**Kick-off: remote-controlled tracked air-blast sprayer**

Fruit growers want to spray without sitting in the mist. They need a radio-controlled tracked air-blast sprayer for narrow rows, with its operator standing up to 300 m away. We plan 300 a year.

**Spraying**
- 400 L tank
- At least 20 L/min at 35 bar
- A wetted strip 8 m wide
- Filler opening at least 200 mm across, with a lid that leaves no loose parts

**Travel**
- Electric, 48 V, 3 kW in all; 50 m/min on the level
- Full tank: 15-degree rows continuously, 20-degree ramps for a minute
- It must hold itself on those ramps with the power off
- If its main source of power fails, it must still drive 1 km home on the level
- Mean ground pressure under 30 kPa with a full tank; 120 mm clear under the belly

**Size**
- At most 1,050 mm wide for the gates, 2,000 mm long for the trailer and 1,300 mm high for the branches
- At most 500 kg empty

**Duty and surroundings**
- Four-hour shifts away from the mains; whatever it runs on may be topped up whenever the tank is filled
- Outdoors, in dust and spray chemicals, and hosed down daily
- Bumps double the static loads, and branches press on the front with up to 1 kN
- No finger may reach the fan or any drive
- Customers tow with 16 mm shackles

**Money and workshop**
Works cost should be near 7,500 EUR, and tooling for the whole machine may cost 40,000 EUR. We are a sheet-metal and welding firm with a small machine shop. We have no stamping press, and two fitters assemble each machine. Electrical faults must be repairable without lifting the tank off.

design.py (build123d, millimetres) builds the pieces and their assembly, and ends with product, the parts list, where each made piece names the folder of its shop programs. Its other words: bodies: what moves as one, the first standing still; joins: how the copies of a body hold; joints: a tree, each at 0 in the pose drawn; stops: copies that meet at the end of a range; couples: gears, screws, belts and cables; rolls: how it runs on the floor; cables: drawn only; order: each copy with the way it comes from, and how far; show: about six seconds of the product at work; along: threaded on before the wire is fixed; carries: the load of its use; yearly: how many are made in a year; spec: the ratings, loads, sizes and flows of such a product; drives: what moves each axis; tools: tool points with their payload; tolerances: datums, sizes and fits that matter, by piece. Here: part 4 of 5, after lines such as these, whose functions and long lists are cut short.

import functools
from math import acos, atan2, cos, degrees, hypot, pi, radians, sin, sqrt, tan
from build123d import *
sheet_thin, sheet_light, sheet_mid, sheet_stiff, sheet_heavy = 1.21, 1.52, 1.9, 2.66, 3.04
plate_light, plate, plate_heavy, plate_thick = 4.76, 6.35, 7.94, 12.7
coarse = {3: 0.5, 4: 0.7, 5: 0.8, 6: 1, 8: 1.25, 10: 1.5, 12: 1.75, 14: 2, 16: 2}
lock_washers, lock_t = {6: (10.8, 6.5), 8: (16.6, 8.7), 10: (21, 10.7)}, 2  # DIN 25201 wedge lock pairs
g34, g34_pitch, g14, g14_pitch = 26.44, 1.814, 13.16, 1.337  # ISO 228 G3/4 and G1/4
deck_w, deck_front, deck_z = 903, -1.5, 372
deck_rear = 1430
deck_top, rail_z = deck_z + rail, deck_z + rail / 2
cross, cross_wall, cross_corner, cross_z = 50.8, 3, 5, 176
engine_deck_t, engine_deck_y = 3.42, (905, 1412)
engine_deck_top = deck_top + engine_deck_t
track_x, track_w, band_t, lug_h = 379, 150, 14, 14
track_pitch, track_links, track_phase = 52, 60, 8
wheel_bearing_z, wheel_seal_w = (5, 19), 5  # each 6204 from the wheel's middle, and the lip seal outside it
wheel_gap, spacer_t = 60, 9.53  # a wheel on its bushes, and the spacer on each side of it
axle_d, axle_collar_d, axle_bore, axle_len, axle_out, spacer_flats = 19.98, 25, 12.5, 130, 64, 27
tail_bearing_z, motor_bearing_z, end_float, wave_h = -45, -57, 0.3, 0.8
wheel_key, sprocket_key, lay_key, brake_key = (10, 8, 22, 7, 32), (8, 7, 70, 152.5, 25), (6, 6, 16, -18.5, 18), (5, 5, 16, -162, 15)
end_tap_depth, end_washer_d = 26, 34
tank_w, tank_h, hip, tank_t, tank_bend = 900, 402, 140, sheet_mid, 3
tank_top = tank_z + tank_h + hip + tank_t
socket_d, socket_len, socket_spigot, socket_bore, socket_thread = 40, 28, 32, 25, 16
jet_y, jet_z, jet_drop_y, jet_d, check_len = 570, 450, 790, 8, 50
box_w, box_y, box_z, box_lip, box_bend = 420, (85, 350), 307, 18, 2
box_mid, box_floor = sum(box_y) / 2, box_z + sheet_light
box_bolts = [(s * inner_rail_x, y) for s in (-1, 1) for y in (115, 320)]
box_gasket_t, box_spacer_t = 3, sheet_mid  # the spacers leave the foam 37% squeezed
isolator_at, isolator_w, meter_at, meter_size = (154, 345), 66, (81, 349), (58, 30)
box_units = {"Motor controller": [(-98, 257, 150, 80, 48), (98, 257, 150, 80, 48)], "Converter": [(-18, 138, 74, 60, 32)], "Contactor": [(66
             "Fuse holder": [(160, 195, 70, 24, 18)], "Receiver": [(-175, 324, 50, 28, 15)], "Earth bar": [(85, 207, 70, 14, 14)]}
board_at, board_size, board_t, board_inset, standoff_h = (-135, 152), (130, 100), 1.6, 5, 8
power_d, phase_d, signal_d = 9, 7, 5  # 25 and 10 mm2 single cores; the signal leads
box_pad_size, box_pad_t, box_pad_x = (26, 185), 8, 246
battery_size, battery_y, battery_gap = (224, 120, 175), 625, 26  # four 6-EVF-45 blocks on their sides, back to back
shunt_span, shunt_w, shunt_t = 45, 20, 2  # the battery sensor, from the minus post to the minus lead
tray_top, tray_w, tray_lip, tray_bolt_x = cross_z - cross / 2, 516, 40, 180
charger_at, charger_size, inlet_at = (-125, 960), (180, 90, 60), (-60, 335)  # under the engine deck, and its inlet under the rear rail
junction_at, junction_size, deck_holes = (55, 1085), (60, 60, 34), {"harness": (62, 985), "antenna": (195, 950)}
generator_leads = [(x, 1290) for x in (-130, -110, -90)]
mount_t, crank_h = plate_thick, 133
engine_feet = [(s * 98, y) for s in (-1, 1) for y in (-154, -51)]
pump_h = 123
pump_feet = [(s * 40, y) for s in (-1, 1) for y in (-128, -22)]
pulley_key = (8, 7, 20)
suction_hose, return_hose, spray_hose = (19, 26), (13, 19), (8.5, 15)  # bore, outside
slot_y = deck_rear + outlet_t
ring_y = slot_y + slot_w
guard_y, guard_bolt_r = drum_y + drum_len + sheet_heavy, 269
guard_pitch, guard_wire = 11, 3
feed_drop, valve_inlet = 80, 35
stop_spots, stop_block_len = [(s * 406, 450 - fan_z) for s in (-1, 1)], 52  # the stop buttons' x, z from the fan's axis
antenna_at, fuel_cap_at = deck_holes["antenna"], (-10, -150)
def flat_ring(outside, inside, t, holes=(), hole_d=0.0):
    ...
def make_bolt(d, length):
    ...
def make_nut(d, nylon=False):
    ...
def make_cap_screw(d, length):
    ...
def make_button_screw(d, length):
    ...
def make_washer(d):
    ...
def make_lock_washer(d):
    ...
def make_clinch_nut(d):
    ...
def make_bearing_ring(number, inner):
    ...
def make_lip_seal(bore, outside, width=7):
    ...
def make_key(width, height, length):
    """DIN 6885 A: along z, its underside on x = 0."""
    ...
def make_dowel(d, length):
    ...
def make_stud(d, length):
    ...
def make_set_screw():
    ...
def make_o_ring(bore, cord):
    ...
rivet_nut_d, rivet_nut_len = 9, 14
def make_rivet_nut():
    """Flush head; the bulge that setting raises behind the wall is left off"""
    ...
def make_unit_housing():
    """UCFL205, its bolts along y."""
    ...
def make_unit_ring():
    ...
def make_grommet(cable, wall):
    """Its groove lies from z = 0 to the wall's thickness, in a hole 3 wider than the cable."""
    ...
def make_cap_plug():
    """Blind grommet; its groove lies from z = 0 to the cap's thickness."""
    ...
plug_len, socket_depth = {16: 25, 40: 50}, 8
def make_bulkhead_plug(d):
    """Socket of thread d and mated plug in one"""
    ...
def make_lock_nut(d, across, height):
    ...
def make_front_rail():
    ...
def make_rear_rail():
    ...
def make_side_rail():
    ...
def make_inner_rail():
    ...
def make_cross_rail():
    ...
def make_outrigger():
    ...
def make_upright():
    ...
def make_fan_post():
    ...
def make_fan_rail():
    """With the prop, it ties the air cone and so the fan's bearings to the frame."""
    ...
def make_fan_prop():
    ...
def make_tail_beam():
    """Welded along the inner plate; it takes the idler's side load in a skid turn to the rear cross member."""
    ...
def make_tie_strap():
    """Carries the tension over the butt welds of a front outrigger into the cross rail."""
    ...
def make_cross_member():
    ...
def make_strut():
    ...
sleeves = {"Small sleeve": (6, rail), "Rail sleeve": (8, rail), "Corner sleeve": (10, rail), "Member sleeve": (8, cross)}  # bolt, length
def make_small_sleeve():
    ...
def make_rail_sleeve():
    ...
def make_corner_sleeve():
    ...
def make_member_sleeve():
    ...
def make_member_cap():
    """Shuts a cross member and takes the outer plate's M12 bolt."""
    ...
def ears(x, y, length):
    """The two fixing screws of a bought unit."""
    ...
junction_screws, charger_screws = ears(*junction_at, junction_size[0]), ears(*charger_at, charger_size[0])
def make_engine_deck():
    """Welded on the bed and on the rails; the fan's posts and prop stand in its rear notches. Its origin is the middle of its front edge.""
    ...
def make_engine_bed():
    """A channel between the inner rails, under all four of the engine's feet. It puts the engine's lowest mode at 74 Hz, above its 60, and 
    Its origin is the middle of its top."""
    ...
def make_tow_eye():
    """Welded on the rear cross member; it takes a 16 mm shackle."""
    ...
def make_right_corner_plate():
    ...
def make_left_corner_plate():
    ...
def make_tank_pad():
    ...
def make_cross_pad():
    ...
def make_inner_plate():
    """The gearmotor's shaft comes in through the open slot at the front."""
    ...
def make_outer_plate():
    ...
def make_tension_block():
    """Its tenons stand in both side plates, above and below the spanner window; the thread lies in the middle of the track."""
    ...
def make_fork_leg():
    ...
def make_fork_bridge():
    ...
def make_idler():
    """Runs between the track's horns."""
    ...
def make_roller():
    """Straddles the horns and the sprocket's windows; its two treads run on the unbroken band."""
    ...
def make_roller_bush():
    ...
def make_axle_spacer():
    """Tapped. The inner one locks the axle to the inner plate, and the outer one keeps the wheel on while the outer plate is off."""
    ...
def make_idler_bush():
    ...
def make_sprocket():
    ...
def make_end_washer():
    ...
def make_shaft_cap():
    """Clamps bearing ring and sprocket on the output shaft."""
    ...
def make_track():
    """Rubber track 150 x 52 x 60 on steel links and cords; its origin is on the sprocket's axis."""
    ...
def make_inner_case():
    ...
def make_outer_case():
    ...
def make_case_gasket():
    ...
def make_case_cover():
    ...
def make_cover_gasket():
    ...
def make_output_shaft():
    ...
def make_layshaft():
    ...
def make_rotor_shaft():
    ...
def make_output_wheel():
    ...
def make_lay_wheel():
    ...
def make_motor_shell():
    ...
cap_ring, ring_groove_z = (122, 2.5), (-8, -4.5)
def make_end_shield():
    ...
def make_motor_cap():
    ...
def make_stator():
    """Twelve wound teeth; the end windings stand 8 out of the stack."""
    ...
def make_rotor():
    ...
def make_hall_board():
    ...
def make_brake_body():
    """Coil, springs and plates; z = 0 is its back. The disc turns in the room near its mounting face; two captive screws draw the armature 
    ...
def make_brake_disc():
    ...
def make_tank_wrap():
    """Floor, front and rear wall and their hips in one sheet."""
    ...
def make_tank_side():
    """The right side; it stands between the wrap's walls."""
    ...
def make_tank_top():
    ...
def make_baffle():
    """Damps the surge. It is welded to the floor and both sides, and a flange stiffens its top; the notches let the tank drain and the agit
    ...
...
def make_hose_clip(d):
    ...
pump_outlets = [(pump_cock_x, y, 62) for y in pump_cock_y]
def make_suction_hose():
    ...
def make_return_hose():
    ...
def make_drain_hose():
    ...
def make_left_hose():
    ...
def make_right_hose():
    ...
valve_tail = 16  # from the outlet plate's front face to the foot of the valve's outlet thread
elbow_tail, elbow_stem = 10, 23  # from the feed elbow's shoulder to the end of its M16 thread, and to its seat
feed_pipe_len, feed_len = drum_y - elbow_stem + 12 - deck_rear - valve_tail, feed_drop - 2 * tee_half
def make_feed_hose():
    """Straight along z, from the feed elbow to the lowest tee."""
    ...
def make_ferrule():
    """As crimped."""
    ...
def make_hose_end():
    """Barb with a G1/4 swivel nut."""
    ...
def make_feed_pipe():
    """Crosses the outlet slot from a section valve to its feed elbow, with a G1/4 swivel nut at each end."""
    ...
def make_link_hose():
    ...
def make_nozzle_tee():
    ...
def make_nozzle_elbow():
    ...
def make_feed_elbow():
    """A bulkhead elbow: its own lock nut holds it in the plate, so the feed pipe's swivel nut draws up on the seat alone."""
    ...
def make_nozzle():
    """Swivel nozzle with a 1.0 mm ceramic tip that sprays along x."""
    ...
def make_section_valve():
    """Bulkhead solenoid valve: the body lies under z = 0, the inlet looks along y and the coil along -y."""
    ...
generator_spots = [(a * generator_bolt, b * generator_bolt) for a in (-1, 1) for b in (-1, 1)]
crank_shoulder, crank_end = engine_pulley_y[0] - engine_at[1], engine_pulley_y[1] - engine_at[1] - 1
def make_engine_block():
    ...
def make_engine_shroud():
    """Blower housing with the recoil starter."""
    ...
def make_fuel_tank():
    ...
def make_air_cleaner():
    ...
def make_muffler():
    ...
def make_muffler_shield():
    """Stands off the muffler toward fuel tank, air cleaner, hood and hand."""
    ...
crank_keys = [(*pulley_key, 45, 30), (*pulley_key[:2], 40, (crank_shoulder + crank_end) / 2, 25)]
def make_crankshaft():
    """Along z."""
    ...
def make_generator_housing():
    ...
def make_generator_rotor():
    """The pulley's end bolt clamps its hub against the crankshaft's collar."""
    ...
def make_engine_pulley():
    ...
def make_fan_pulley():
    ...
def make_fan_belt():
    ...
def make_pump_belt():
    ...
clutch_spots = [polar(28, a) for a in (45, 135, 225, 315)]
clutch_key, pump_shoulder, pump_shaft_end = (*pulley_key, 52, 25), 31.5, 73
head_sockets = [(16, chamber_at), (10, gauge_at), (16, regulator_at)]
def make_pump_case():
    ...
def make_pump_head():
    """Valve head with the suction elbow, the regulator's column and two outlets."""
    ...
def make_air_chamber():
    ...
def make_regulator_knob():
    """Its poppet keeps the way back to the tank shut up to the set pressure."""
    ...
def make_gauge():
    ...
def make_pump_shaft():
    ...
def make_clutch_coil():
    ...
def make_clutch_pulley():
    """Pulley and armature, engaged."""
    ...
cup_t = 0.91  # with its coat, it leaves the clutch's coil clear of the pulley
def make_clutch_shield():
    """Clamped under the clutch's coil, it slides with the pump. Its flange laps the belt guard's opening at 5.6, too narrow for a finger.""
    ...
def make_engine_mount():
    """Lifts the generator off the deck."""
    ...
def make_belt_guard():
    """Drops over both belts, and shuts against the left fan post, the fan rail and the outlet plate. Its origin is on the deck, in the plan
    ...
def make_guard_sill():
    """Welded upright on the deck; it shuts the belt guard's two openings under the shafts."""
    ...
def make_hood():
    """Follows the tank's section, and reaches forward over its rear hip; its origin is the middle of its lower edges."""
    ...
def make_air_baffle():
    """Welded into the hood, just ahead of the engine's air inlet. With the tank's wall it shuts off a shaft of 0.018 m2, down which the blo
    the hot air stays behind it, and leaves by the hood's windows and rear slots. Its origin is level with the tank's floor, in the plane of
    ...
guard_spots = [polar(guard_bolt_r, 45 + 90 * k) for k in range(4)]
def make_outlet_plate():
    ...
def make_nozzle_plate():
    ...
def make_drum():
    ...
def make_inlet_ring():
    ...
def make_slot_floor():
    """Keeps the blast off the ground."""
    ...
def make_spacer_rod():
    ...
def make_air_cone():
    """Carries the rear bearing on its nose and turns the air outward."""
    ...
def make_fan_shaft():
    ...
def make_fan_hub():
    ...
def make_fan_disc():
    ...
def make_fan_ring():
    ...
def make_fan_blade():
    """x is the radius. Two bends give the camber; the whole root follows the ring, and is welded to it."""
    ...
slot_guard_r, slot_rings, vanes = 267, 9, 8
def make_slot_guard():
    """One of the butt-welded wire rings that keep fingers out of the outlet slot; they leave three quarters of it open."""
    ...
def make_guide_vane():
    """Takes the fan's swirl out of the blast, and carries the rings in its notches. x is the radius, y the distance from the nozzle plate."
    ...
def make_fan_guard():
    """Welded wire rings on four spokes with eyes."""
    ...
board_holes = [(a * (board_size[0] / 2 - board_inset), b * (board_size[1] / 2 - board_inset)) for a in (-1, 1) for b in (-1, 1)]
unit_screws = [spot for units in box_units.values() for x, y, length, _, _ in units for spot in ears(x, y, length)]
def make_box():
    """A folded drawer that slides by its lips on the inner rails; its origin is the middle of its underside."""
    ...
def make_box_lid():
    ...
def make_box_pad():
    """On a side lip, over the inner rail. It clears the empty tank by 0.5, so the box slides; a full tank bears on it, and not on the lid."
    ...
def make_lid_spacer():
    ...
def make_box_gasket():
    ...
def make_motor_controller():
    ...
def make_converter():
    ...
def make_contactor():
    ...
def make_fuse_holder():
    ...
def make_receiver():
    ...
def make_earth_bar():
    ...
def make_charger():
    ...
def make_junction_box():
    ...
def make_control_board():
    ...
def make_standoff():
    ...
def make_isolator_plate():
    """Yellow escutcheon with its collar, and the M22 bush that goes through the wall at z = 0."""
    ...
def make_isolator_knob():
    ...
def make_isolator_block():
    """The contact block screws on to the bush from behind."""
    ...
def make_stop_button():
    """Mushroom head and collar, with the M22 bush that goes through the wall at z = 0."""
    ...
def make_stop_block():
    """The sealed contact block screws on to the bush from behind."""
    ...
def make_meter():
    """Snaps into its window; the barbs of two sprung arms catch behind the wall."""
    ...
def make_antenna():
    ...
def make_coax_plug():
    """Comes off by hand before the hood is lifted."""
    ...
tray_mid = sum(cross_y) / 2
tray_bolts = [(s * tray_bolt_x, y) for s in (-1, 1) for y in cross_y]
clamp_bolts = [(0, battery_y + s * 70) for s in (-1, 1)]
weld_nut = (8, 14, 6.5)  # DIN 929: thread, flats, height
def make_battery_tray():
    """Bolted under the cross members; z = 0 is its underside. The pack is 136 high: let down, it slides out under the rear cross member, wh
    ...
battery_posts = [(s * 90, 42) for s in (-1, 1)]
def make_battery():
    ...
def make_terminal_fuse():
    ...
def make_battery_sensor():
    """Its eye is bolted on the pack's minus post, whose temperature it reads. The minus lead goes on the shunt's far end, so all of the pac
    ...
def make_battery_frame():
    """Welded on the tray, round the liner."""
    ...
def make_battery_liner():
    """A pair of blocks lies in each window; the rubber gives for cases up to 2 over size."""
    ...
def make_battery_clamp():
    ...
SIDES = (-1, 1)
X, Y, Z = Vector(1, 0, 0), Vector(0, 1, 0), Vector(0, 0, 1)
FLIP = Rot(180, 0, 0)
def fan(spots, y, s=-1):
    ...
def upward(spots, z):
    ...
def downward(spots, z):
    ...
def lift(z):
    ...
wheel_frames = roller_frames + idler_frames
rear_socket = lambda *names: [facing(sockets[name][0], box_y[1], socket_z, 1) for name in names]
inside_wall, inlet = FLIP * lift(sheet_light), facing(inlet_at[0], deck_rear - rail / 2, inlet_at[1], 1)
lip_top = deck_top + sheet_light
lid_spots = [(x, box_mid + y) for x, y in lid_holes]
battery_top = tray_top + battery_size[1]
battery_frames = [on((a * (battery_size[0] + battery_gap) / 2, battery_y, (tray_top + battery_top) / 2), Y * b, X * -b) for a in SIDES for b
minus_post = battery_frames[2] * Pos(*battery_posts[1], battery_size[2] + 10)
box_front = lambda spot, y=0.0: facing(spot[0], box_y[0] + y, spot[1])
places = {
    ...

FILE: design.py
    "Guide vane": [fan([(0, 0)], ring_y)[0] * Rot(0, 0, (k + 0.5) * 360 / vanes) * Rot(90, 0, 0) * lift(-sheet_mid / 2) for k in range(vanes)],
    "Slot guard": [fan([(0, 0)], ring_y - guard_pitch * (k + 1))[0] for k in range(slot_rings)],
    "Fan guard": fan([(0, 0)], guard_y, 1),
    "Guard screw": fan(guard_spots, guard_y + 5.6, 1),
    "Guard nut": fan(guard_spots, guard_y - sheet_heavy),
    # electrics
    "Box": [Pos(0, box_mid, box_z)],
    "Box nut": upward(box_bolts, lip_top),
    "Box pad": [Pos(s * box_pad_x, box_mid, lip_top) for s in SIDES],
    "Box washer": downward(box_bolts, deck_z),
    "Box screw": downward(box_bolts, deck_z - lock_t),
    "Lid nut": downward(lid_spots, deck_top),
    "Box gasket": [Pos(0, box_mid, lip_top - (box_gasket_t - box_spacer_t) / 2)],
    "Lid spacer": upward(lid_spots, lip_top),
    "Box lid": [Pos(0, box_mid, lip_top + box_spacer_t)],
    "Lid screw": upward(lid_spots, lip_top + box_spacer_t + sheet_light),
    **{name: upward([u[:2] for u in units], box_floor) for name, units in box_units.items()},
    "Unit screw": downward(unit_screws, box_z),
    "Standoff": [Pos(board_at[0] + x, board_at[1] + y, box_z) for x, y in board_holes],
    "Control board": [Pos(*board_at, box_floor + standoff_h)],
    "Board screw": [Pos(board_at[0] + x, board_at[1] + y, box_floor + standoff_h + board_t) for x, y in board_holes],
    "Isolator plate": [box_front(isolator_at)],
    "Isolator knob": [box_front(isolator_at)],
    "Isolator block": [box_front(isolator_at, sheet_light)],
    "Meter": [box_front(meter_at)],
    "Stop button": fan(stop_spots, slot_y, 1),
    "Stop block": fan(stop_spots, deck_rear, 1),
    "Bulkhead plug": rear_socket("harness", "charger"),
    "Antenna plug": rear_socket("antenna"),
    "Phase plug": rear_socket("left", "right"),
    "Battery plug": rear_socket("charge", "battery"),
    "Charge inlet": [inlet],
    "Bulkhead nut": [f * inside_wall for f in rear_socket("antenna", "harness", "charger")],
    "Battery plug nut": [f * inside_wall for f in rear_socket("left", "right", "charge", "battery")] + [inlet * FLIP * lift(sheet_mid)],
    "Battery tray": [Pos(0, tray_mid, tray_top - sheet_stiff)],
    "Tray bolt": downward(tray_bolts, tray_top - sheet_stiff),
    "Tray nut": upward(tray_bolts, cross_z + cross / 2),
    "Battery": battery_frames,
    "Terminal fuse": [battery_frames[-1] * Pos(*battery_posts[0], battery_size[2] + 10)],
    "Battery sensor": [minus_post],
    "Sensor washer": [minus_post * lift(shunt_t)],
    "Sensor bolt": [minus_post * lift(shunt_t + lock_t)],
    "Battery frame": [Pos(0, battery_y, tray_top)],
    "Battery liner": [Pos(0, battery_y, tray_top)],
    "Battery clamp": [Pos(0, battery_y, battery_top)],
    "Clamp bolt": upward(clamp_bolts, battery_top + plate_light),
    "Clamp nut": upward(clamp_bolts, tray_top),
    "Charger": downward([charger_at], deck_top),
    "Junction box": [Pos(*junction_at, engine_deck_top)],
    "Deck screw": upward(charger_screws, engine_deck_top) + downward(junction_screws, deck_top),
    "Deck grommet": upward([*deck_holes.values(), *generator_leads], deck_top),
    "Antenna": [Pos(*antenna_at, tank_top - tank_t)],
    "Antenna nut": downward([antenna_at], tank_top - tank_t - sheet_thin),
    "Coax plug": [Pos(*antenna_at, tank_top - tank_t - 6)],
}


def copies(name, piece):
    return [place * piece for place in places[name]]


if __name__ == "__main__":
    assembly = Compound(children=[
        *copies("Cross member", make_cross_member()),  # Cross member
        *copies("Member cap", make_member_cap()),  # Member cap
        *copies("Inner plate", make_inner_plate()),  # Inner plate
        *copies("Tension block", make_tension_block()),  # Tension block
        *copies("Upright", make_upright()),  # Upright
        *copies("Inner rail", make_inner_rail()),  # Inner rail
        *copies("Side rail", make_side_rail()),  # Side rail
        *copies("Cross rail", make_cross_rail()),  # Cross rail
        *copies("Engine bed", make_engine_bed()),  # Engine bed
        *copies("Tow eye", make_tow_eye()),  # Tow eye
        *copies("Outrigger", make_outrigger()),  # Outrigger
        *copies("Tie strap", make_tie_strap()),  # Tie strap
        *copies("Tail beam", make_tail_beam()),  # Tail beam
        *copies("Front rail", make_front_rail()),  # Front rail
        *copies("Rear rail", make_rear_rail()),  # Rear rail
        *copies("Strut", make_strut()),  # Strut
        *copies("Fan post", make_fan_post()),  # Fan post
        *copies("Fan rail", make_fan_rail()),  # Fan rail
        *copies("Fan prop", make_fan_prop()),  # Fan prop
        *copies("Drain bracket", make_drain_bracket()),  # Drain bracket
        *copies("Inlet bracket", make_inlet_bracket()),  # Inlet bracket
        *copies("Small sleeve", make_small_sleeve()),  # Small sleeve
        *copies("Rail sleeve", make_rail_sleeve()),  # Rail sleeve
        *copies("Corner sleeve", make_corner_sleeve()),  # Corner sleeve
        *copies("Member sleeve", make_member_sleeve()),  # Member sleeve
        *copies("Engine deck", make_engine_deck()),  # Engine deck
        *copies("Guard sill", make_guard_sill()),  # Guard sill
        *copies("Left corner plate", make_left_corner_plate()),  # Left corner plate
        *copies("Right corner plate", make_right_corner_plate()),  # Right corner plate
        *copies("Corner washer", make_washer(10)),  # Corner washer
        *copies("Corner bolt", make_bolt(10, 50)),  # Corner bolt
        *copies("Corner nut", make_nut(10, True)),  # Corner nut
        *copies("Tank pad", make_tank_pad()),  # Tank pad
        *copies("Cross pad", make_cross_pad()),  # Cross pad
        *copies("Roller", make_roller()),  # Roller
        *copies("Idler", make_idler()),  # Idler
        *copies("Wheel bearing inner", make_bearing_ring(6204, True)),  # Wheel bearing inner
        *copies("Wheel bearing outer", make_bearing_ring(6204, False)),  # Wheel bearing outer
        *copies("Wheel seal", make_lip_seal(axle_collar_d, 47, wheel_seal_w)),  # Wheel seal
        *copies("Roller bush", make_roller_bush()),  # Roller bush
        *copies("Idler bush", make_idler_bush()),  # Idler bush
        *copies("Axle bolt", make_stud(12, axle_len)),  # Axle bolt
        *copies("Outer axle nut", make_nut(12, True)),  # Outer axle nut
        *copies("Axle spacer", make_axle_spacer()),  # Axle spacer
        *copies("Axle nut", make_nut(12, True)),  # Axle nut
        *copies("Fork leg", make_fork_leg()),  # Fork leg
        *copies("Fork bridge", make_fork_bridge()),  # Fork bridge
        *copies("Tension screw", make_bolt(16, 80)),  # Tension screw
        *copies("Tension nut", make_nut(16)),  # Tension nut
        *copies("Outer plate", make_outer_plate()),  # Outer plate
        *copies("Plate bolt", make_bolt(12, 25)),  # Plate bolt
        *copies("Bearing unit housing", make_unit_housing()),  # Bearing unit housing
        *copies("Bearing unit ring", make_unit_ring()),  # Bearing unit ring
        *copies("Unit washer", make_washer(14)),  # Unit washer
        *copies("Unit bolt", make_bolt(14, 40)),  # Unit bolt
        *copies("Unit nut", make_nut(14, True)),  # Unit nut
        *copies("Sprocket", make_sprocket()),  # Sprocket
        *copies("Sprocket key", make_key(*sprocket_key[:3])),  # Sprocket key
        *copies("End washer", make_end_washer()),  # End washer
        *copies("Lock washer", make_lock_washer(10)),  # Lock washer
        *copies("End bolt", make_bolt(10, 25)),  # End bolt
        *copies("Shaft cap", make_shaft_cap()),  # Shaft cap
        *copies("Cap bolt", make_bolt(10, 30)),  # Cap bolt
        *copies("Track", make_track()),  # Track
        *copies("Inner case", make_inner_case()),  # Inner case
        *copies("Outer case", make_outer_case()),  # Outer case
        *copies("Case gasket", make_case_gasket()),  # Case gasket
        *copies("Case dowel", make_dowel(6, 16)),  # Case dowel
        *copies("Case screw", make_cap_screw(6, 30)),  # Case screw
        *copies("Cover gasket", make_cover_gasket()),  # Cover gasket
        *copies("Case cover", make_case_cover()),  # Case cover
        *copies("Cover bolt", make_bolt(8, 16)),  # Cover bolt
        *copies("Plug washer", flat_ring(14, 10.2, 1)),  # Plug washer
        *copies("Oil plug", make_bolt(10, 12)),  # Oil plug
        *copies("Neck bolt", make_bolt(8, 25)),  # Neck bolt
        *copies("Neck washer", make_lock_washer(8)),  # Neck washer
        *copies("Neck dowel", make_dowel(8, 20)),  # Neck dowel
        *copies("Output shaft", make_output_shaft()),  # Output shaft
        *copies("Output wheel", make_output_wheel()),  # Output wheel
        *copies("Wheel key", make_key(*wheel_key[:3])),  # Wheel key
        *copies("Tail bearing inner", make_bearing_ring(6304, True)),  # Tail bearing inner
        *copies("Tail bearing outer", make_bearing_ring(6304, False)),  # Tail bearing outer
        *copies("Neck bearing inner", make_bearing_ring(6006, True)),  # Neck bearing inner
        *copies("Neck bearing outer", make_bearing_ring(6006, False)),  # Neck bearing outer
        *copies("Neck seal", make_lip_seal(30, 47)),  # Neck seal
        *copies("Layshaft", make_layshaft()),  # Layshaft
        *copies("Lay wheel", make_lay_wheel()),  # Lay wheel
        *copies("Lay key", make_key(*lay_key[:3])),  # Lay key
        *copies("Lay shim", flat_ring(24, 17.1, 1.5)),  # Lay shim
        *copies("Lay bearing inner", make_bearing_ring("NJ203", True)),  # Lay bearing inner
        *copies("Lay bearing outer", make_bearing_ring("NJ203", False)),  # Lay bearing outer
        *copies("Rotor shaft", make_rotor_shaft()),  # Rotor shaft
        *copies("Rotor", make_rotor()),  # Rotor
        *copies("Brake key", make_key(*brake_key[:3])),  # Brake key
        *copies("Brake disc", make_brake_disc()),  # Brake disc
        *copies("Motor bearing inner", make_bearing_ring(6204, True)),  # Motor bearing inner
        *copies("Motor bearing outer", make_bearing_ring(6204, False)),  # Motor bearing outer
        *copies("Shield bearing inner", make_bearing_ring(6203, True)),  # Shield bearing inner
        *copies("Shield bearing outer", make_bearing_ring(6203, False)),  # Shield bearing outer
        *copies("Motor seal", make_lip_seal(20, 35)),  # Motor seal
        *copies("Wave washer", flat_ring(40, 33, wave_h)),  # Wave washer
        *copies("Motor shell", make_motor_shell()),  # Motor shell
        *copies("Stator", make_stator()),  # Stator
        *copies("Stator screw", make_set_screw()),  # Stator screw
        *copies("End shield", make_end_shield()),  # End shield
        *copies("Hall board", make_hall_board()),  # Hall board
        *copies("Hall screw", make_button_screw(3, 6)),  # Hall screw
        *copies("Tie screw", make_cap_screw(5, 110)),  # Tie screw
        *copies("Tie washer", flat_ring(9, 5.2, 1)),  # Tie washer
        *copies("Cap ring", make_o_ring(*cap_ring)),  # Cap ring
        *copies("Brake body", make_brake_body()),  # Brake body
        *copies("Motor cap", make_motor_cap()),  # Motor cap
        *copies("Cap screw", make_button_screw(4, 45)),  # Cap screw
        *copies("Rim washer", flat_ring(6, 3.2, 1)),  # Rim washer
        *copies("Rim screw", make_button_screw(3, 8)),  # Rim screw
        *copies("Cap washer", flat_ring(8, 4.2, 1)),  # Cap washer
        *copies("Cap plug", make_cap_plug()),  # Cap plug
        *copies("Power grommet", make_grommet(phase_d, sheet_light)),  # Power grommet
        *copies("Signal grommet", make_grommet(signal_d, sheet_light)),  # Signal grommet
        *copies("Tank wrap", make_tank_wrap()),  # Tank wrap
        *copies("Tank side", make_tank_side()),  # Tank side
        *copies("Tank top", make_tank_top()),  # Tank top
        *copies("Baffle", make_baffle()),  # Baffle
        *copies("Floor rib", make_floor_rib()),  # Floor rib
        *copies("Keel", make_keel()),  # Keel
        *copies("Tank foot", make_tank_foot()),  # Tank foot
        *copies("Foot bolt", make_bolt(10, 20)),  # Foot bolt
        *copies("Foot nut", make_nut(10, True)),  # Foot nut
        *copies("Tank socket", make_tank_socket()),  # Tank socket
        *copies("Sump", make_sump()),  # Sump
        *copies("Pickup pipe", make_pickup_pipe()),  # Pickup pipe
        *copies("Agitator pipe", make_agitator_pipe()),  # Agitator pipe
        *copies("Neck", make_neck()),  # Neck
        *copies("Hinge bracket", make_hinge_bracket()),  # Hinge bracket
        *copies("Hinge cheek", make_hinge_cheek()),  # Hinge cheek
        *copies("Clamp cheek", make_clamp_cheek()),  # Clamp cheek
        *copies("Arm", make_arm()),  # Arm
        *copies("Arm fork", make_arm_fork()),  # Arm fork
        *copies("Lid", make_lid()),  # Lid
        *copies("Lid seal", make_lid_seal()),  # Lid seal
        *copies("Lid pad", make_lid_pad()),  # Lid pad
        *copies("Lid cheek", make_lid_cheek()),  # Lid cheek
        *copies("Pivot bolt", make_bolt(8, 30)),  # Pivot bolt
        *copies("Swing pin", make_bolt(8, 35)),  # Swing pin
        *copies("Pivot nut", make_nut(8, True)),  # Pivot nut
        *copies("Swing bolt", make_swing_bolt()),  # Swing bolt
        *copies("Star knob", make_star_knob()),  # Star knob
        *copies("Knob pin", make_dowel(*knob_pin)),  # Knob pin
        *copies("Drain plug", make_drain_plug()),  # Drain plug
        *copies("Agitator jet", make_agitator_jet()),  # Agitator jet
        *copies("Drain elbow", make_drain_elbow()),  # Drain elbow
        *copies("Drain tail", make_drain_tail()),  # Drain tail
        *copies("Drain hose", make_drain_hose()),  # Drain hose
        *copies("Breather", make_breather()),  # Breather
        *copies("Breather ball", make_breather_ball()),  # Breather ball
        *copies("Level switch", make_level_switch()),  # Level switch
        *copies("Check valve", make_check_valve()),  # Check valve
        *copies("Hose tail", make_hose_tail()),  # Hose tail
        *copies("Ball valve", make_ball_valve()),  # Ball valve
        *copies("Valve ball", make_valve_ball()),  # Valve ball

        *copies("Filter", make_filter()),  # Filter
        *copies("Suction hose", make_suction_hose()),  # Suction hose
        *copies("Return hose", make_return_hose()),  # Return hose
        *copies("Left hose", make_left_hose()),  # Left hose
        *copies("Right hose", make_right_hose()),  # Right hose
        *copies("Suction clip", make_hose_clip(suction_hose[1])),  # Suction clip
        *copies("Return clip", make_hose_clip(return_hose[1])),  # Return clip
        *copies("Section valve", make_section_valve()),  # Section valve
        *copies("Valve nut", make_lock_nut(16, 22, 5)),  # Valve nut
        *copies("Feed hose", make_feed_hose()),  # Feed hose
        *copies("Feed pipe", make_feed_pipe()),  # Feed pipe
        *copies("Feed elbow", make_feed_elbow()),  # Feed elbow
        *copies("Hose end", make_hose_end()),  # Hose end
        *copies("Ferrule", make_ferrule()),  # Ferrule
        *copies("Nozzle elbow", make_nozzle_elbow()),  # Nozzle elbow
        *copies("Nozzle tee", make_nozzle_tee()),  # Nozzle tee
        *copies("Nozzle", make_nozzle()),  # Nozzle
        *copies("Link hose", make_link_hose()),  # Link hose
        *copies("Engine block", make_engine_block()),  # Engine block
        *copies("Engine shroud", make_engine_shroud()),  # Engine shroud
        *copies("Fuel tank", make_fuel_tank()),  # Fuel tank
        *copies("Air cleaner", make_air_cleaner()),  # Air cleaner
        *copies("Muffler", make_muffler()),  # Muffler
        *copies("Muffler shield", make_muffler_shield()),  # Muffler shield
        *copies("Fan belt", make_fan_belt()),  # Fan belt
        *copies("Pump belt", make_pump_belt()),  # Pump belt
        *copies("Crankshaft", make_crankshaft()),  # Crankshaft
        *copies("Generator housing", make_generator_housing()),  # Generator housing
        *copies("Generator rotor", make_generator_rotor()),  # Generator rotor
        *copies("Generator bolt", make_bolt(8, 100)),  # Generator bolt
        *copies("Engine mount", make_engine_mount()),  # Engine mount
        *copies("Engine washer", make_lock_washer(10)),  # Engine washer
        *copies("Engine bolt", make_bolt(10, 40)),  # Engine bolt
        *copies("Engine pulley", make_engine_pulley()),  # Engine pulley
        *copies("Pulley key", make_key(*pulley_key)),  # Pulley key
        *copies("Crank key", make_key(*crank_keys[1][:3])),  # Crank key
        *copies("Pump case", make_pump_case()),  # Pump case
        *copies("Pump head", make_pump_head()),  # Pump head
        *copies("Air chamber", make_air_chamber()),  # Air chamber
        *copies("Regulator knob", make_regulator_knob()),  # Regulator knob
        *copies("Gauge", make_gauge()),  # Gauge
        *copies("Pump shaft", make_pump_shaft()),  # Pump shaft
        *copies("Clutch shield", make_clutch_shield()),  # Clutch shield
        *copies("Shield grommet", make_grommet(signal_d, cup_t)),  # Shield grommet
        *copies("Clutch coil", make_clutch_coil()),  # Clutch coil
        *copies("Clutch pulley", make_clutch_pulley()),  # Clutch pulley
        *copies("Clutch screw", make_cap_screw(6, 16)),  # Clutch screw
        *copies("Pump washer", make_lock_washer(8)),  # Pump washer
        *copies("Front pump bolt", make_bolt(8, 25)),  # Front pump bolt
        *copies("Pump bolt", make_bolt(8, 20)),  # Pump bolt
        *copies("Belt guard", make_belt_guard()),  # Belt guard
        *copies("Belt guard bolt", make_bolt(6, 16)),  # Belt guard bolt
        *copies("Belt guard nut", make_nut(6, True)),  # Belt guard nut
        *copies("Hood", make_hood()),  # Hood
        *copies("Air baffle", make_air_baffle()),  # Air baffle
        *copies("Hood bolt", make_bolt(6, 20)),  # Hood bolt
        *copies("Hood nut", make_rivet_nut()),  # Hood nut
        *copies("Outlet plate", make_outlet_plate()),  # Outlet plate
        *copies("Nozzle plate", make_nozzle_plate()),  # Nozzle plate
        *copies("Drum", make_drum()),  # Drum
        *copies("Inlet ring", make_inlet_ring()),  # Inlet ring
        *copies("Slot floor", make_slot_floor()),  # Slot floor
        *copies("Spacer rod", make_spacer_rod()),  # Spacer rod
        *copies("Post bolt", make_bolt(8, 50)),  # Post bolt
        *copies("Rod bolt", make_bolt(8, 16)),  # Rod bolt
        *copies("Rail bolt", make_bolt(8, 45)),  # Rail bolt
        *copies("Rail nut", make_nut(8, True)),  # Rail nut
        *copies("Air cone", make_air_cone()),  # Air cone
        *copies("Cone bolt", make_bolt(6, 16)),  # Cone bolt
        *copies("Stay bolt", make_bolt(6, 45)),  # Stay bolt
        *copies("Cone nut", make_nut(6, True)),  # Cone nut
        *copies("Fan shaft", make_fan_shaft()),  # Fan shaft
        *copies("Fan pulley", make_fan_pulley()),  # Fan pulley
        *copies("Fan hub", make_fan_hub()),  # Fan hub
        *copies("Fan disc", make_fan_disc()),  # Fan disc
        *copies("Fan ring", make_fan_ring()),  # Fan ring
        *copies("Fan blade", make_fan_blade()),  # Fan blade
        *copies("Slot guard", make_slot_guard()),  # Slot guard
        *copies("Guide vane", make_guide_vane()),  # Guide vane
        *copies("Fan guard", make_fan_guard()),  # Fan guard
        *copies("Guard screw", make_button_screw(6, 16)),  # Guard screw
        *copies("Guard nut", make_nut(6, True)),  # Guard nut
        *copies("Box", make_box()),  # Box
        *copies("Box nut", make_clinch_nut(6)),  # Box nut
        *copies("Box pad", make_box_pad()),  # Box pad
        *copies("Box washer", make_lock_washer(6)),  # Box washer
        *copies("Box screw", make_bolt(6, 40)),  # Box screw
        *copies("Lid nut", make_clinch_nut(4)),  # Lid nut
        *copies("Box gasket", make_box_gasket()),  # Box gasket
        *copies("Lid spacer", make_lid_spacer()),  # Lid spacer
        *copies("Box lid", make_box_lid()),  # Box lid
        *copies("Lid screw", make_button_screw(4, 8)),  # Lid screw
        *copies("Motor controller", make_motor_controller()),  # Motor controller
        *copies("Converter", make_converter()),  # Converter
        *copies("Contactor", make_contactor()),  # Contactor
        *copies("Fuse holder", make_fuse_holder()),  # Fuse holder
        *copies("Receiver", make_receiver()),  # Receiver
        *copies("Earth bar", make_earth_bar()),  # Earth bar
        *copies("Unit screw", make_button_screw(4, 8)),  # Unit screw
        *copies("Standoff", make_standoff()),  # Standoff
        *copies("Control board", make_control_board()),  # Control board
        *copies("Board screw", make_button_screw(3, 6)),  # Board screw
        *copies("Isolator plate", make_isolator_plate()),  # Isolator plate
        *copies("Isolator knob", make_isolator_knob()),  # Isolator knob
        *copies("Isolator block", make_isolator_block()),  # Isolator block
        *copies("Meter", make_meter()),  # Meter
        *copies("Stop button", make_stop_button()),  # Stop button
        *copies("Stop block", make_stop_block()),  # Stop block
        *copies("Bulkhead plug", make_bulkhead_plug(16)),  # Bulkhead plug
        *copies("Antenna plug", make_bulkhead_plug(16)),  # Antenna plug
        *copies("Phase plug", make_bulkhead_plug(40)),  # Phase plug
        *copies("Battery plug", make_bulkhead_plug(40)),  # Battery plug
        *copies("Charge inlet", make_bulkhead_plug(40)),  # Charge inlet
        *copies("Bulkhead nut", make_lock_nut(16, 22, 5)),  # Bulkhead nut
        *copies("Battery plug nut", make_lock_nut(40, 50, 6)),  # Battery plug nut
        *copies("Battery tray", make_battery_tray()),  # Battery tray
        *copies("Tray bolt", make_bolt(8, 65)),  # Tray bolt
        *copies("Tray nut", make_lock_nut(*weld_nut)),  # Tray nut
        *copies("Battery", make_battery()),  # Battery
        *copies("Terminal fuse", make_terminal_fuse()),  # Terminal fuse
        *copies("Battery sensor", make_battery_sensor()),  # Battery sensor
        *copies("Sensor washer", make_lock_washer(6)),  # Sensor washer
        *copies("Sensor bolt", make_bolt(6, 12)),  # Sensor bolt
        *copies("Battery frame", make_battery_frame()),  # Battery frame
        *copies("Battery liner", make_battery_liner()),  # Battery liner
        *copies("Battery clamp", make_battery_clamp()),  # Battery clamp
        *copies("Clamp bolt", make_bolt(8, 130)),  # Clamp bolt
        *copies("Clamp nut", make_lock_nut(*weld_nut)),  # Clamp nut
        *copies("Charger", make_charger()),  # Charger
        *copies("Junction box", make_junction_box()),  # Junction box
        *copies("Deck screw", make_button_screw(4, 10)),  # Deck screw
        *copies("Deck grommet", make_grommet(power_d, engine_deck_t)),  # Deck grommet
        *copies("Antenna", make_antenna()),  # Antenna
        *copies("Antenna nut", make_lock_nut(12, 17, 4)),  # Antenna nut
        *copies("Coax plug", make_coax_plug()),  # Coax plug
    ])

# ================================================================ the product
def every(*names):
    return [f"{name}-{k + 1}" for name in names for k in range(len(places[name]))]


def some(name, *numbers):
    return [f"{name}-{k}" for k in numbers]


def sided(k, *names):
    """The copies of the left (0) or right (1) side."""
    return [copy for name in names for n in [len(places[name]) // 2] for copy in every(name)[k * n:(k + 1) * n]]


def thread(d, a, b, pitch=None, male=False):
    return {"male": male, "d": d, "pitch": pitch or coarse[d], "from": list(a), "to": list(b)}


def tapped(d, spots, z0, z1, pitch=None):
    return [thread(d, (x, y, z0), (x, y, z1), pitch) for x, y in spots]


def made(material, finish, *names):
    return {name: {"folder": name.lower().replace(" ", "_"), "material": material, "finish": finish} for name in names}


def standard(finish=None, **sizes):
    return {name.replace("_", " "): {"bought": size, **({"finish": finish} if finish else {}), **({"material": "bolt steel 23MnB4"} if finish == GOLD else {})} for name, size in sizes.items()}


def unit(bought, finish, material, grams, threads=()):
    return {"bought": bought, "finish": finish, "material": material, "grams": grams, **({"threads": list(threads)} if threads else {})}


GREY, BLACK, GREEN, BRIGHT = "#3b4048 paint", "#141416 paint", "#9ccc28 paint", "polished stainless steel"
GOLD = "#c9a648 paint"  # yellow zinc plating
# Screws in tapped holes that have no lock washer get thread-locker, and pipe threads get sealant
S235, SS, DC01, CASE_STEEL = "mild steel S235", "stainless steel 304", "steel DC01", "case-hardening steel 16MnCr5"
ENGINE = "air-cooled petrol engine 195F, 8 kW at 3600 rpm, with throttle actuator and run relay"
GENERATOR = "permanent-magnet starter generator 48 V 5 kW"
PUMP = "three-plunger spray pump 20-45 L/min 35 bar, with bypass regulator"
MOTOR = "frameless brushless motor 48 V 1500 W, 6.2 N m at 2300 rpm"
BRAKE, CLUTCH = "spring-applied holding brake 8 N m, 48 V 20 W, with hand-release screws", "electromagnetic clutch 12 V 40 W with two-groove A-section pulley"
ISOLATOR, VALVE, FLANGE_UNIT = "rotary isolator switch 48 V 200 A, with an auxiliary pole", "ball valve G3/4", "flange bearing unit UCFL205"
BREATHER = "non-spill tank breather G3/4, with a float ball"
STOP_BUTTON = "emergency stop button M22, red on a yellow collar, latching, with a sealed break contact, IP67"
g34_male = [thread(g34, (0, 0, 0), (0, 0, -13), g34_pitch, True)]
g14_female = lambda z0, z1: tapped(g14, [(0, 0)], z0, z1, g14_pitch)
plug_thread = lambda d: [thread(d, (0, 0, 0), (0, 0, -socket_depth), 1.5, True)]
g14_male = [thread(g14, (0, 0, 0), (0, 0, -12), g14_pitch, True)]
stem = lambda d: [thread(d, (0, 0, 0), (0, 0, -10), 1.5, True)]
floor_threads = lambda length: tapped(4, ears(0, 0, length), 0, 9)
box_unit = lambda name, bought, finish, material, grams: {name: unit(bought, finish, material, grams, floor_threads(box_units[name][0][2]))}
pressure_hose = lambda grams: unit("crimped spray hose 8.5 x 15, 50 bar", "black rubber", "rubber EPDM", grams)

pieces = {
    **made(S235, GREY, "Front rail", "Rear rail", "Side rail", "Inner rail", "Cross rail", "Outrigger", "Fan post", "Engine deck", "Left corner plate", "Right corner plate"),
    **made(S235, GREY, "Tie strap", "Fan rail", "Fan prop", "Drain bracket", "Inlet bracket", "Guard sill", "Engine bed"),
    **made(S235, GREY, *sleeves),
    **made(S235, BLACK, "Cross member", "Member cap", "Upright", "Strut", "Tail beam", "Tow eye", "Inner plate", "Outer plate", "Tension block", "Fork leg", "Fork bridge", "Battery tray", "Battery frame", "Battery clamp", "Case cover"),
    **made("ductile iron", BLACK, "Roller", "Idler", "Sprocket"),
    **made("free-cutting steel 11SMnPb30", "zinc steel", "Roller bush", "Idler bush", "Spacer rod"),
    **made(S235, "zinc steel", "End washer", "Shaft cap", "Axle spacer", "Engine mount", "Lid spacer"),
    **made("aluminium A356", BLACK, "Inner case", "Outer case"),
    **made("card", "card", "Case gasket", "Cover gasket"),
    **made("alloy steel 42CrMo4", "steel", "Output shaft"),
    **made(CASE_STEEL, "steel", "Layshaft", "Rotor shaft", "Output wheel", "Lay wheel"),
    **made("aluminium 6063-T6", "aluminium", "Motor shell"),
    **made("aluminium 6061-T6", BLACK, "End shield"),
    **made("aluminium 5052-H32", BLACK, "Motor cap"),
    **made(SS, "brushed stainless steel", "Tank wrap", "Tank side", "Tank top", "Baffle", "Keel", "Tank foot", "Tank socket", "Hinge bracket", "Hinge cheek", "Clamp cheek", "Arm", "Arm fork", "Lid pad", "Lid cheek"),
    **made(SS, "brushed stainless steel", "Floor rib", "Sump", "Pickup pipe", "Agitator pipe"),
    **made(SS, BRIGHT, "Neck", "Lid"),
    **made(SS, "stainless steel", "Swing bolt"),
    **made("rubber EPDM", "black rubber", "Tank pad", "Cross pad", "Box pad", "Battery liner"),
    **made("foam", "black rubber", "Lid seal", "Box gasket"),  # closed-cell EPDM
    **made(DC01, GREEN, "Outlet plate", "Nozzle plate", "Drum", "Inlet ring", "Slot floor", "Guide vane", "Air cone", "Hood", "Air baffle", "Belt guard", "Clutch shield"),
    **made(S235, GREEN, "Slot guard"),
    **made(DC01, "#55575e paint", "Box", "Box lid"),
    **made("aluminium 6061-T6", "aluminium", "Engine pulley", "Fan pulley", "Fan hub"),
    **made("aluminium 5052-H32", "aluminium", "Fan disc", "Fan ring", "Fan blade"),
    **made("steel C45", "steel", "Fan shaft"),
    **made("FR4", "green", "Control board"),
    **standard(GOLD, Corner_washer="ISO7089 M10", Corner_bolt="ISO4017 M10x50", Corner_nut="ISO7040 M10", Axle_bolt="ROD M12x130", Axle_nut="ISO7040 M12", Outer_axle_nut="ISO7040 M12",
               Tension_screw="ISO4017 M16x80", Tension_nut="ISO4032 M16", Plate_bolt="ISO4017 M12x25", Unit_washer="ISO7089 M14", Unit_bolt="ISO4017 M14x40", Unit_nut="ISO7040 M14",
               End_bolt="ISO4017 M10x25", Case_screw="ISO4762 M6x30", Cover_bolt="ISO4017 M8x16", Oil_plug="ISO4017 M10x12", Neck_bolt="ISO4017 M8x25",
               Tie_screw="ISO4762 M5x110", Foot_bolt="ISO4017 M10x20", Foot_nut="ISO7040 M10", Generator_bolt="ISO4017 M8x100",
               Engine_bolt="ISO4017 M10x40", Front_pump_bolt="ISO4017 M8x25", Pump_bolt="ISO4017 M8x20", Belt_guard_bolt="ISO4017 M6x16", Belt_guard_nut="ISO7040 M6", Hood_bolt="ISO4017 M6x20",
               Tray_bolt="ISO4017 M8x65", Clamp_bolt="ISO4017 M8x130", Box_screw="ISO4017 M6x40", Lid_screw="ISO7380 M4x8",
               Unit_screw="ISO7380 M4x8", Deck_screw="ISO7380 M4x10", Rim_screw="ISO7380 M3x8", Cap_bolt="ISO4017 M10x30"),
    **standard("stainless steel", Pivot_bolt="ISO4017 M8x30", Swing_pin="ISO4017 M8x35", Pivot_nut="ISO7040 M8", Post_bolt="ISO4017 M8x50", Rod_bolt="ISO4017 M8x16",
               Rail_bolt="ISO4017 M8x45", Rail_nut="ISO7040 M8", Cone_bolt="ISO4017 M6x16", Stay_bolt="ISO4017 M6x45", Cone_nut="ISO7040 M6", Guard_screw="ISO7380 M6x16", Guard_nut="ISO7040 M6",
               Sensor_bolt="ISO4017 M6x12", Knob_pin="ISO2338 3x18"),
    **standard("blackened steel", Cap_screw="ISO7380 M4x45", Stator_screw="ISO4026 M5x12"),
    **standard(Neck_dowel="ISO2338 8x20", Cap_ring="ORING {}x{}".format(*cap_ring)),
    **standard(Case_dowel="ISO2338 6x16", Hall_screw="ISO7380 M3x6", Board_screw="ISO7380 M3x6", Clutch_screw="ISO4762 M6x16", Standoff="STANDOFF M3x10", Box_nut="CLINCH M6", Lid_nut="CLINCH M4"),
    **{f"{name} bearing {ring}": {"bought": f"BEARING {number}"} for name, number in (("Wheel", 6204), ("Motor", 6204), ("Shield", 6203)) for ring in ("inner", "outer")},
    **{f"Neck bearing {ring}": unit("ball bearing 6006-2RS, 30 x 55 x 13", "steel", "bearing steel 100Cr6", grams) for ring, grams in (("inner", 40), ("outer", 76))},
    # At the peak torque the tail bearing takes 5.4 kN of its static 7.8, and the outer lay bearing 6.1 of 14
    **{f"Tail bearing {ring}": unit("ball bearing 6304, 20 x 52 x 15", "steel", "bearing steel 100Cr6", grams) for ring, grams in (("inner", 45), ("outer", 95))},
    **{f"Lay bearing {ring}": unit("cylindrical roller bearing NJ203, 17 x 40 x 12", "steel", "bearing steel 100Cr6", grams) for ring, grams in (("inner", 20), ("outer", 50))},
    **{name: unit("parallel key DIN 6885 A {} x {} x {}".format(*key[:3]), "steel", "steel C45", round(key[0] * key[1] * key[2] * 0.0073))
       for name, key in (("Sprocket key", sprocket_key), ("Wheel key", wheel_key), ("Lay key", lay_key), ("Brake key", brake_key), ("Pulley key", pulley_key), ("Crank key", crank_keys[1]))},
    **{f"{name} washer": unit(f"wedge lock washer DIN 25201 M{d}", "stainless steel", "stainless steel 316", grams) for name, d, grams in (("Lock", 10, 4), ("Engine", 10, 4), ("Pump", 8, 2.5), ("Neck", 8, 2.5), ("Box", 6, 0.9), ("Sensor", 6, 0.9))},
    "Plug washer": unit("sealing ring DIN 7603 A 10 x 14", "copper", "copper", 0.6),
    "Tie washer": unit("sealing ring DIN 7603 A 5 x 9", "copper", "copper", 0.4),
    "Cap washer": unit("sealing ring DIN 7603 A 4 x 8", "copper", "copper", 0.3),
    "Rim washer": unit("sealing washer 3.2 x 6 x 1", "black rubber", "rubber NBR", 0.03),
    "Wave washer": unit("gapped bearing preload wave washer that clings in a 40 bore, 3 high when free, 100 N", "steel", "spring steel", 1),
    "Hood nut": unit("blind rivet nut M6, flush head", "zinc steel", "cold-heading steel C10C", 4, tapped(6, [(0, 0)], -6, -rivet_nut_len)),
    **{name: unit("hexagon weld nut DIN 929 M8", BLACK, "cold-heading steel C10C", 5, tapped(8, [(0, 0)], 0, weld_nut[2])) for name in ("Tray nut", "Clamp nut")},
    "Wheel seal": unit("double-lip seal 25 x 47 x 5, packed with grease", "black rubber", "rubber NBR", 10),
    "Lay shim": unit("support washer DIN 988 17 x 24 x 1.5", "steel", "spring steel", 3),
    "Neck seal": unit("lip seal 30 x 47 x 7", "black rubber", "rubber NBR", 12),
    "Motor seal": unit("lip seal 20 x 35 x 7", "black rubber", "rubber NBR", 7),
    "Bearing unit housing": unit(FLANGE_UNIT, BLACK, "cast iron", 520),
    "Bearing unit ring": unit(FLANGE_UNIT, "steel", "bearing steel 100Cr6", 110),
    "Track": unit(f"rubber track belt {track_w} x {track_pitch} x {track_links}", "black rubber", "rubber NR", 14500),
    "Stator": unit(MOTOR, "copper", "electrical steel M400-50A", 2700),
    "Rotor": unit(MOTOR, "steel", "electrical steel M400-50A", 950),
    "Hall board": unit("Hall sensor board 5 V, three latches", "green plastic", "FR4", 8),
    "Brake body": unit(BRAKE, "zinc steel", S235, 1000),
    "Brake disc": unit(BRAKE, "steel", S235, 90),
    "Power grommet": unit("grommet 7 x 10", "black rubber", "rubber EPDM", 1),
    **{name: unit("grommet 5 x 8", "black rubber", "rubber EPDM", 1) for name in ("Signal grommet", "Shield grommet")},
    "Cap plug": unit("blind grommet for an 11 hole", "#b8401c rubber", "silicone", 1),
    "Deck grommet": unit("grommet 9 x 12 for 3.5 plate", "black rubber", "rubber EPDM", 1),
    "Star knob": unit("star knob 67 with M10 insert, threaded right through", "#26262a plastic", "bakelite", 90, tapped(10, [(0, 0)], 0, knob_h)),
    "Drain plug": unit("hexagon plug G3/4", "brass", "brass CW617N", 90, g34_male),
    "Breather": unit(BREATHER, "black plastic", "PP", 20, g34_male),
    "Breather ball": unit(BREATHER, "white plastic", "PP", 0.7),
    "Level switch": unit("float switch G3/4, 12 V 0.5 A", "white plastic", "PP", 35, g34_male),
    "Hose tail": unit("hose tail G3/4 x 13", "brass", "brass CW617N", 95, g34_male),
    "Check valve": unit("spring check valve G3/4, 16 bar, opens at 0.05 bar", "brass", "brass CW617N", 210, g34_male + tapped(g34, [(0, 0)], check_len, check_len - 14, g34_pitch)),
    "Agitator jet": unit(f"venturi agitator G3/4, {jet_d} mm jet", "black plastic", "PP", 45, g34_male),
    "Drain elbow": unit("hose elbow G3/4 x 19", "brass", "brass CW617N", 170, g34_male),
    "Drain tail": unit("hose tail G3/4 female x 19", "brass", "brass CW617N", 70, tapped(g34, [(0, 0)], 0, 12, g34_pitch)),
    "Drain hose": unit("spiral suction hose 19 x 26", "#d8d8d2 rubber", "TPE", 190),
    "Ferrule": unit("crimp ferrule for 8.5 x 15 hose", "stainless steel", SS, 8),
    "Hose end": unit("hose insert 8.5 with swivel nut G1/4", "brass", "brass CW617N", 35, g14_female(0, 12)),
    "Feed pipe": unit("connecting pipe 12 x 2 with two swivel nuts G1/4", "brass", "brass CW617N", 85, g14_female(0, 12) + g14_female(feed_pipe_len, feed_pipe_len - 12)),
    "Ball valve": unit(VALVE, "brass", "brass CW617N", 280, g34_male + tapped(g34, [(0, 0)], valve_len, valve_len - 14, g34_pitch)),
    "Valve ball": unit(VALVE, "red paint", SS, 80),
    "Filter": unit("suction strainer G3/4, 50 mesh", "black plastic", "PP", 260, g34_male),
    "Suction hose": unit("spiral suction hose 19 x 26", "#d8d8d2 rubber", "TPE", 90),
    "Return hose": unit("braided hose 13 x 19, 20 bar", "#c0281e rubber", "TPE", 40),
    "Left hose": pressure_hose(260), "Right hose": pressure_hose(120), "Feed hose": pressure_hose(12), "Link hose": pressure_hose(30),
    "Suction clip": unit("worm hose clip 20-32", "stainless steel", SS, 18),
    "Return clip": unit("worm hose clip 12-22", "stainless steel", SS, 15),
    "Section valve": unit("solenoid valve 12 V 12 W, 40 bar, normally shut", "brass", "brass CW617N", 480, [thread(16, (0, 0, 0), (0, 0, valve_tail), 1.5, True)]
                          + [thread(g14, a, b, g14_pitch, True) for a, b in (((0, 0, valve_tail), (0, 0, valve_tail + 12)), ((0, 26, -valve_inlet), (0, 26 + 12, -valve_inlet)))]),
    "Valve nut": unit("lock nut M16 x 1.5", "brass", "brass CW617N", 9, tapped(16, [(0, 0)], 0, 5, 1.5)),
    "Nozzle tee": unit("nozzle tee G1/4 x 8.5", "brass", "brass CW617N", 90, g14_male),
    "Nozzle elbow": unit("nozzle elbow G1/4 x 8.5", "brass", "brass CW617N", 75, g14_male),
    "Feed elbow": unit("bulkhead elbow M16 x 1.5, G1/4 x 8.5", "brass", "brass CW617N", 95,
                       [thread(16, (0, 0, 0), (0, 0, -elbow_tail), 1.5, True), thread(g14, (0, 0, -elbow_tail), (0, 0, -elbow_stem), g14_pitch, True)]),
    "Nozzle": unit("swivel spray nozzle G1/4, 1.0 mm ceramic tip", "brass", "brass CW617N", 120, g14_female(0, 12)),
    "Engine block": unit(ENGINE, "aluminium", "aluminium A380", 20000, tapped(10, engine_feet, -crank_h, 20 - crank_h) + [thread(8, (x, 0, z), (x, -20, z)) for x, z in generator_spots]),
    "Engine shroud": unit(ENGINE, "#b01c18 paint", DC01, 6000),
    "Fuel tank": unit(ENGINE, "#b01c18 paint", DC01, 2300),
    "Air cleaner": unit(ENGINE, "black plastic", "PP", 800),
    "Muffler": unit(ENGINE, "blackened steel", DC01, 2100),
    "Muffler shield": unit(ENGINE, "zinc steel", DC01, 400),
    "Crankshaft": unit(ENGINE, "steel", "alloy steel 42CrMo4", 5200, tapped(10, [(0, 0)], crank_end, crank_end - end_tap_depth)),
    "Generator housing": unit(GENERATOR, "aluminium", "aluminium A380", 10500),
    "Generator rotor": unit(GENERATOR, "steel", S235, 4500),
    "Fan belt": unit("cogged V-belt AX 28", "black rubber", "rubber CR", 85),
    "Pump belt": unit("banded cogged V-belt 2/AX 40", "black rubber", "rubber CR", 290),
    "Pump case": unit(PUMP, BLACK, "aluminium A380", 4200, tapped(8, pump_feet, -pump_h, 18 - pump_h) + [thread(6, (x, 0, z), (x, -14, z)) for x, z in clutch_spots]),
    "Pump head": unit(PUMP, "brass", "brass CW617N", 3900, [thread(d, at, (*at[:2], at[2] - 12), 1.5) for d, at in head_sockets]
                      + [thread(g14, at, (*at[:2], at[2] + 12), g14_pitch, True) for at in pump_outlets]),
    "Air chamber": unit("air chamber M16 x 1.5, 50 bar", "stainless steel", SS, 600, stem(16)),
    "Regulator knob": unit("regulator cartridge M16 x 1.5, 10 to 35 bar", "red plastic", "PA6", 60, stem(16)),
    "Gauge": unit("pressure gauge 40 mm, 0 to 60 bar", "stainless steel", SS, 70, stem(10)),
    "Pump shaft": unit(PUMP, "steel", "steel C45", 1400, tapped(10, [(0, 0)], pump_shaft_end, pump_shaft_end - end_tap_depth)),
    "Clutch coil": unit(CLUTCH, "zinc steel", S235, 1000),
    "Clutch pulley": unit(CLUTCH, "blackened steel", S235, 3400),
    "Fan guard": unit("wire finger guard for a 500 mm axial fan", "zinc steel", S235, 1200),
    **box_unit("Motor controller", "brushless motor controller 48 V, 40 A rated, 100 A peak, with brake output", "aluminium", "aluminium 6063-T6", 850),
    **box_unit("Converter", "DC converter 48 V to 12 V 15 A, fused", "aluminium", "aluminium A380", 290),
    **box_unit("Contactor", "contactor 48 V 200 A, coil 12 V 5 W", "black plastic", "PBT-GF30 V0", 350),
    **box_unit("Fuse holder", "fuse holder with fuse 58 V 160 A", "black plastic", "PBT-GF30 V0", 60),
    **box_unit("Receiver", "radio receiver 2.4 GHz 5 V, serial output with fail-safe, 1000 m", "black plastic", "ABS", 20),
    **box_unit("Earth bar", "insulated busbar 48 V 250 A", "black plastic", "PBT-GF30 V0", 70),
    "Isolator plate": unit(ISOLATOR, "#f0a818 plastic", "PC V0", 35, [thread(22, (0, 0, 0), (0, 0, -12), 1.5, True)]),
    "Isolator knob": unit(ISOLATOR, "#b02418 plastic", "PC V0", 25),
    "Isolator block": unit(ISOLATOR, "black plastic", "PBT-GF30 V0", 220, tapped(22, [(0, 0)], 0, -12, 1.5)),
    "Stop button": unit(STOP_BUTTON, "red plastic", "PC V0", 40, [thread(22, (0, 0, 0), (0, 0, -12), 1.5, True)]),
    "Stop block": unit(STOP_BUTTON, "black plastic", "PBT-GF30 V0", 80, tapped(22, [(0, 0)], 0, -12, 1.5)),
    "Meter": unit("panel battery meter 48 V, red digits", "#1c1c20 plastic", "ABS", 25),
    "Bulkhead plug": unit("keyed bulkhead socket M16 and plug, 12 poles of 5 A, IP67", "black plastic", "PA6 V0", 22, plug_thread(16)),
    "Antenna plug": unit("coaxial bulkhead socket M16 and plug, type N, IP67", "nickel", "brass C360", 45, plug_thread(16)),
    "Phase plug": unit("keyed hybrid bulkhead socket M40 and plug, 3 poles of 120 A and 8 of 5 A, IP67", "#d8601c plastic", "PA6 V0", 170, plug_thread(40)),
    "Battery plug": unit("keyed two-pole bulkhead socket M40 and plug, 200 A, IP67", "black plastic", "PA6 V0", 170, plug_thread(40)),
    "Charge inlet": unit("keyed two-pole bulkhead socket M40 with screw cap, 200 A, IP67", "black plastic", "PA6 V0", 110, plug_thread(40)),
    "Battery plug nut": unit("lock nut M40 x 1.5", "black plastic", "PA6", 7, tapped(40, [(0, 0)], 0, 6, 1.5)),
    "Coax plug": unit("coaxial plug with coupling nut M12 x 1", "nickel", "brass C360", 15, tapped(12, [(0, 0)], 0, -6, 1)),
    "Bulkhead nut": unit("lock nut M16 x 1.5", "black plastic", "PA6", 2, tapped(16, [(0, 0)], 0, 5, 1.5)),
    "Battery": unit("sealed lead-acid battery 12 V 45 Ah", "#18181a plastic", "ABS", 13000, tapped(6, battery_posts, battery_size[2] + 10, battery_size[2])),
    "Terminal fuse": unit("battery terminal fuse 58 V 200 A, M6", "red plastic", "PBT-GF30 V0", 45, [thread(6, (0, 0, 0), (0, 0, -8), male=True)]),
    "Battery sensor": unit("battery post sensor 48 V 200 A, M6: 0.1 milliohm shunt and thermistor, CAN, with keyed four-pole plug, IP67", "black plastic", "PBT-GF30 V0", 70, tapped(6, [(-shunt_span, 0)], shunt_t, -8)),
    "Charger": unit("range extender controller 48 V 5 kW: rectifier, starter drive, output fuse, and regulator with a CAN battery sensor input that limits the charging current to 10 A, "
                    "holds 57.6 V absorption and 54.6 V float with temperature compensation, and backs off as the engine slows", "aluminium", "aluminium 6063-T6", 1500, floor_threads(charger_size[0])),
    "Junction box": unit("sealed junction box, 12 ways", "black plastic", "PC", 110, floor_threads(junction_size[0])),
    "Antenna": unit("stud antenna 2.4 GHz", "black plastic", "ASA", 45, [thread(12, (0, 0, 0), (0, 0, -12), 1, True)]),
    "Antenna nut": unit("lock nut M12 x 1", "stainless steel", SS, 4, tapped(12, [(0, 0)], 0, 4, 1)),
}
pieces["Swing bolt"]["threads"] = [thread(10, (0, 0, swing_len), (0, 0, swing_len - swing_thread), male=True)]
pieces["Axle spacer"]["threads"] = tapped(12, [(0, 0)], 0, spacer_t)
pieces["Tank socket"]["threads"] = tapped(g34, [(0, 0)], socket_len, socket_len - socket_thread, g34_pitch)

bodies, joints, couples, joins, drive_list, order = {"frame": []}, [], [], [], [], []


def hinge(name, members, at, axis, on_body="frame", **more):
    bodies[name] = members
    joints.append({"name": name, "type": "hinge", "on": on_body, "moves": name, "at": list(at), "axis": list(axis), **more})


def join(how, firsts, seconds):
    """Pairs two lists off; the shorter one's copies each take an equal share of the longer."""
    n = max(len(firsts), len(seconds))
    joins.extend([firsts[k * len(firsts) // n], seconds[k * len(seconds) // n], how] for k in range(n))


def put(copies, way=None, travel=150):
    return {"put": copies, **({"from": [round(v, 4) for v in way], "travel": travel} if way is not None else {})}


def singly(copies, way, travel=150):
    return [put([copy], way, travel) for copy in copies]


def group(name, first, *steps):
    order.append({"group": name, "steps": [put(first), *steps]})
    return [f"@{name}"]


def laid_in(copies, how="threaded"):
    return [{"put": [copy], "in_place": how} for copy in copies]


def shaft_end_parts(n):
    """The two output shafts come first; then engine, pump, and both ends of the fan shaft."""
    return [f"Shaft cap-{n}", f"Lock washer-{n}", f"Cap bolt-{n}"] if n <= 2 else [f"End washer-{n - 2}", f"Lock washer-{n}", f"End bolt-{n - 2}"]


def bolt_up(n, way):
    return [put([copy], way, 40) for copy in shaft_end_parts(n)]


def key_way(name, k):
    return places[name][k].x_axis.direction


def outer_spacers(*numbers):
    return some("Axle spacer", *[k + len(wheel_frames) for k in numbers])


def unit_steps(n, way, nut_travel=30):
    """Bolts flange bearing unit n to its plate."""
    pair = (2 * n - 1, 2 * n)
    return [put([f"Bearing unit housing-{n}", f"Bearing unit ring-{n}"], way, 40), put(some("Unit washer", *pair), way, 30), put(some("Unit bolt", *pair), way, 60), put(some("Unit nut", *pair), -way, nut_travel)]


def rings(name, *numbers):
    return [f"{name} bearing {ring}-{k}" for k in numbers for ring in ("inner", "outer")]


# ---------------------------------------------------------------- chassis: MIG-welded in a jig, then powder-coated
order += [put(["Cross member-1"]), put(["Inner plate-1"], -X), put(["Cross member-2"], X, 800), put(["Inner plate-2"], X)]
for k, s in enumerate(SIDES):
    order += [put(sided(k, "Member cap"), X * s), put(sided(k, "Tension block"), X * s), put(sided(k, "Tail beam"), X * -s, 60)]
    join("weld", sided(k, "Inner plate"), every("Cross member"))
    join("weld", sided(k, "Member cap"), every("Cross member"))
    join("weld", sided(k, "Upright"), every("Cross member"))
    join("weld", sided(k, "Outrigger"), sided(k, "Inner rail"))
    join("weld", sided(k, "Inner rail"), every("Cross rail", "Engine bed"))
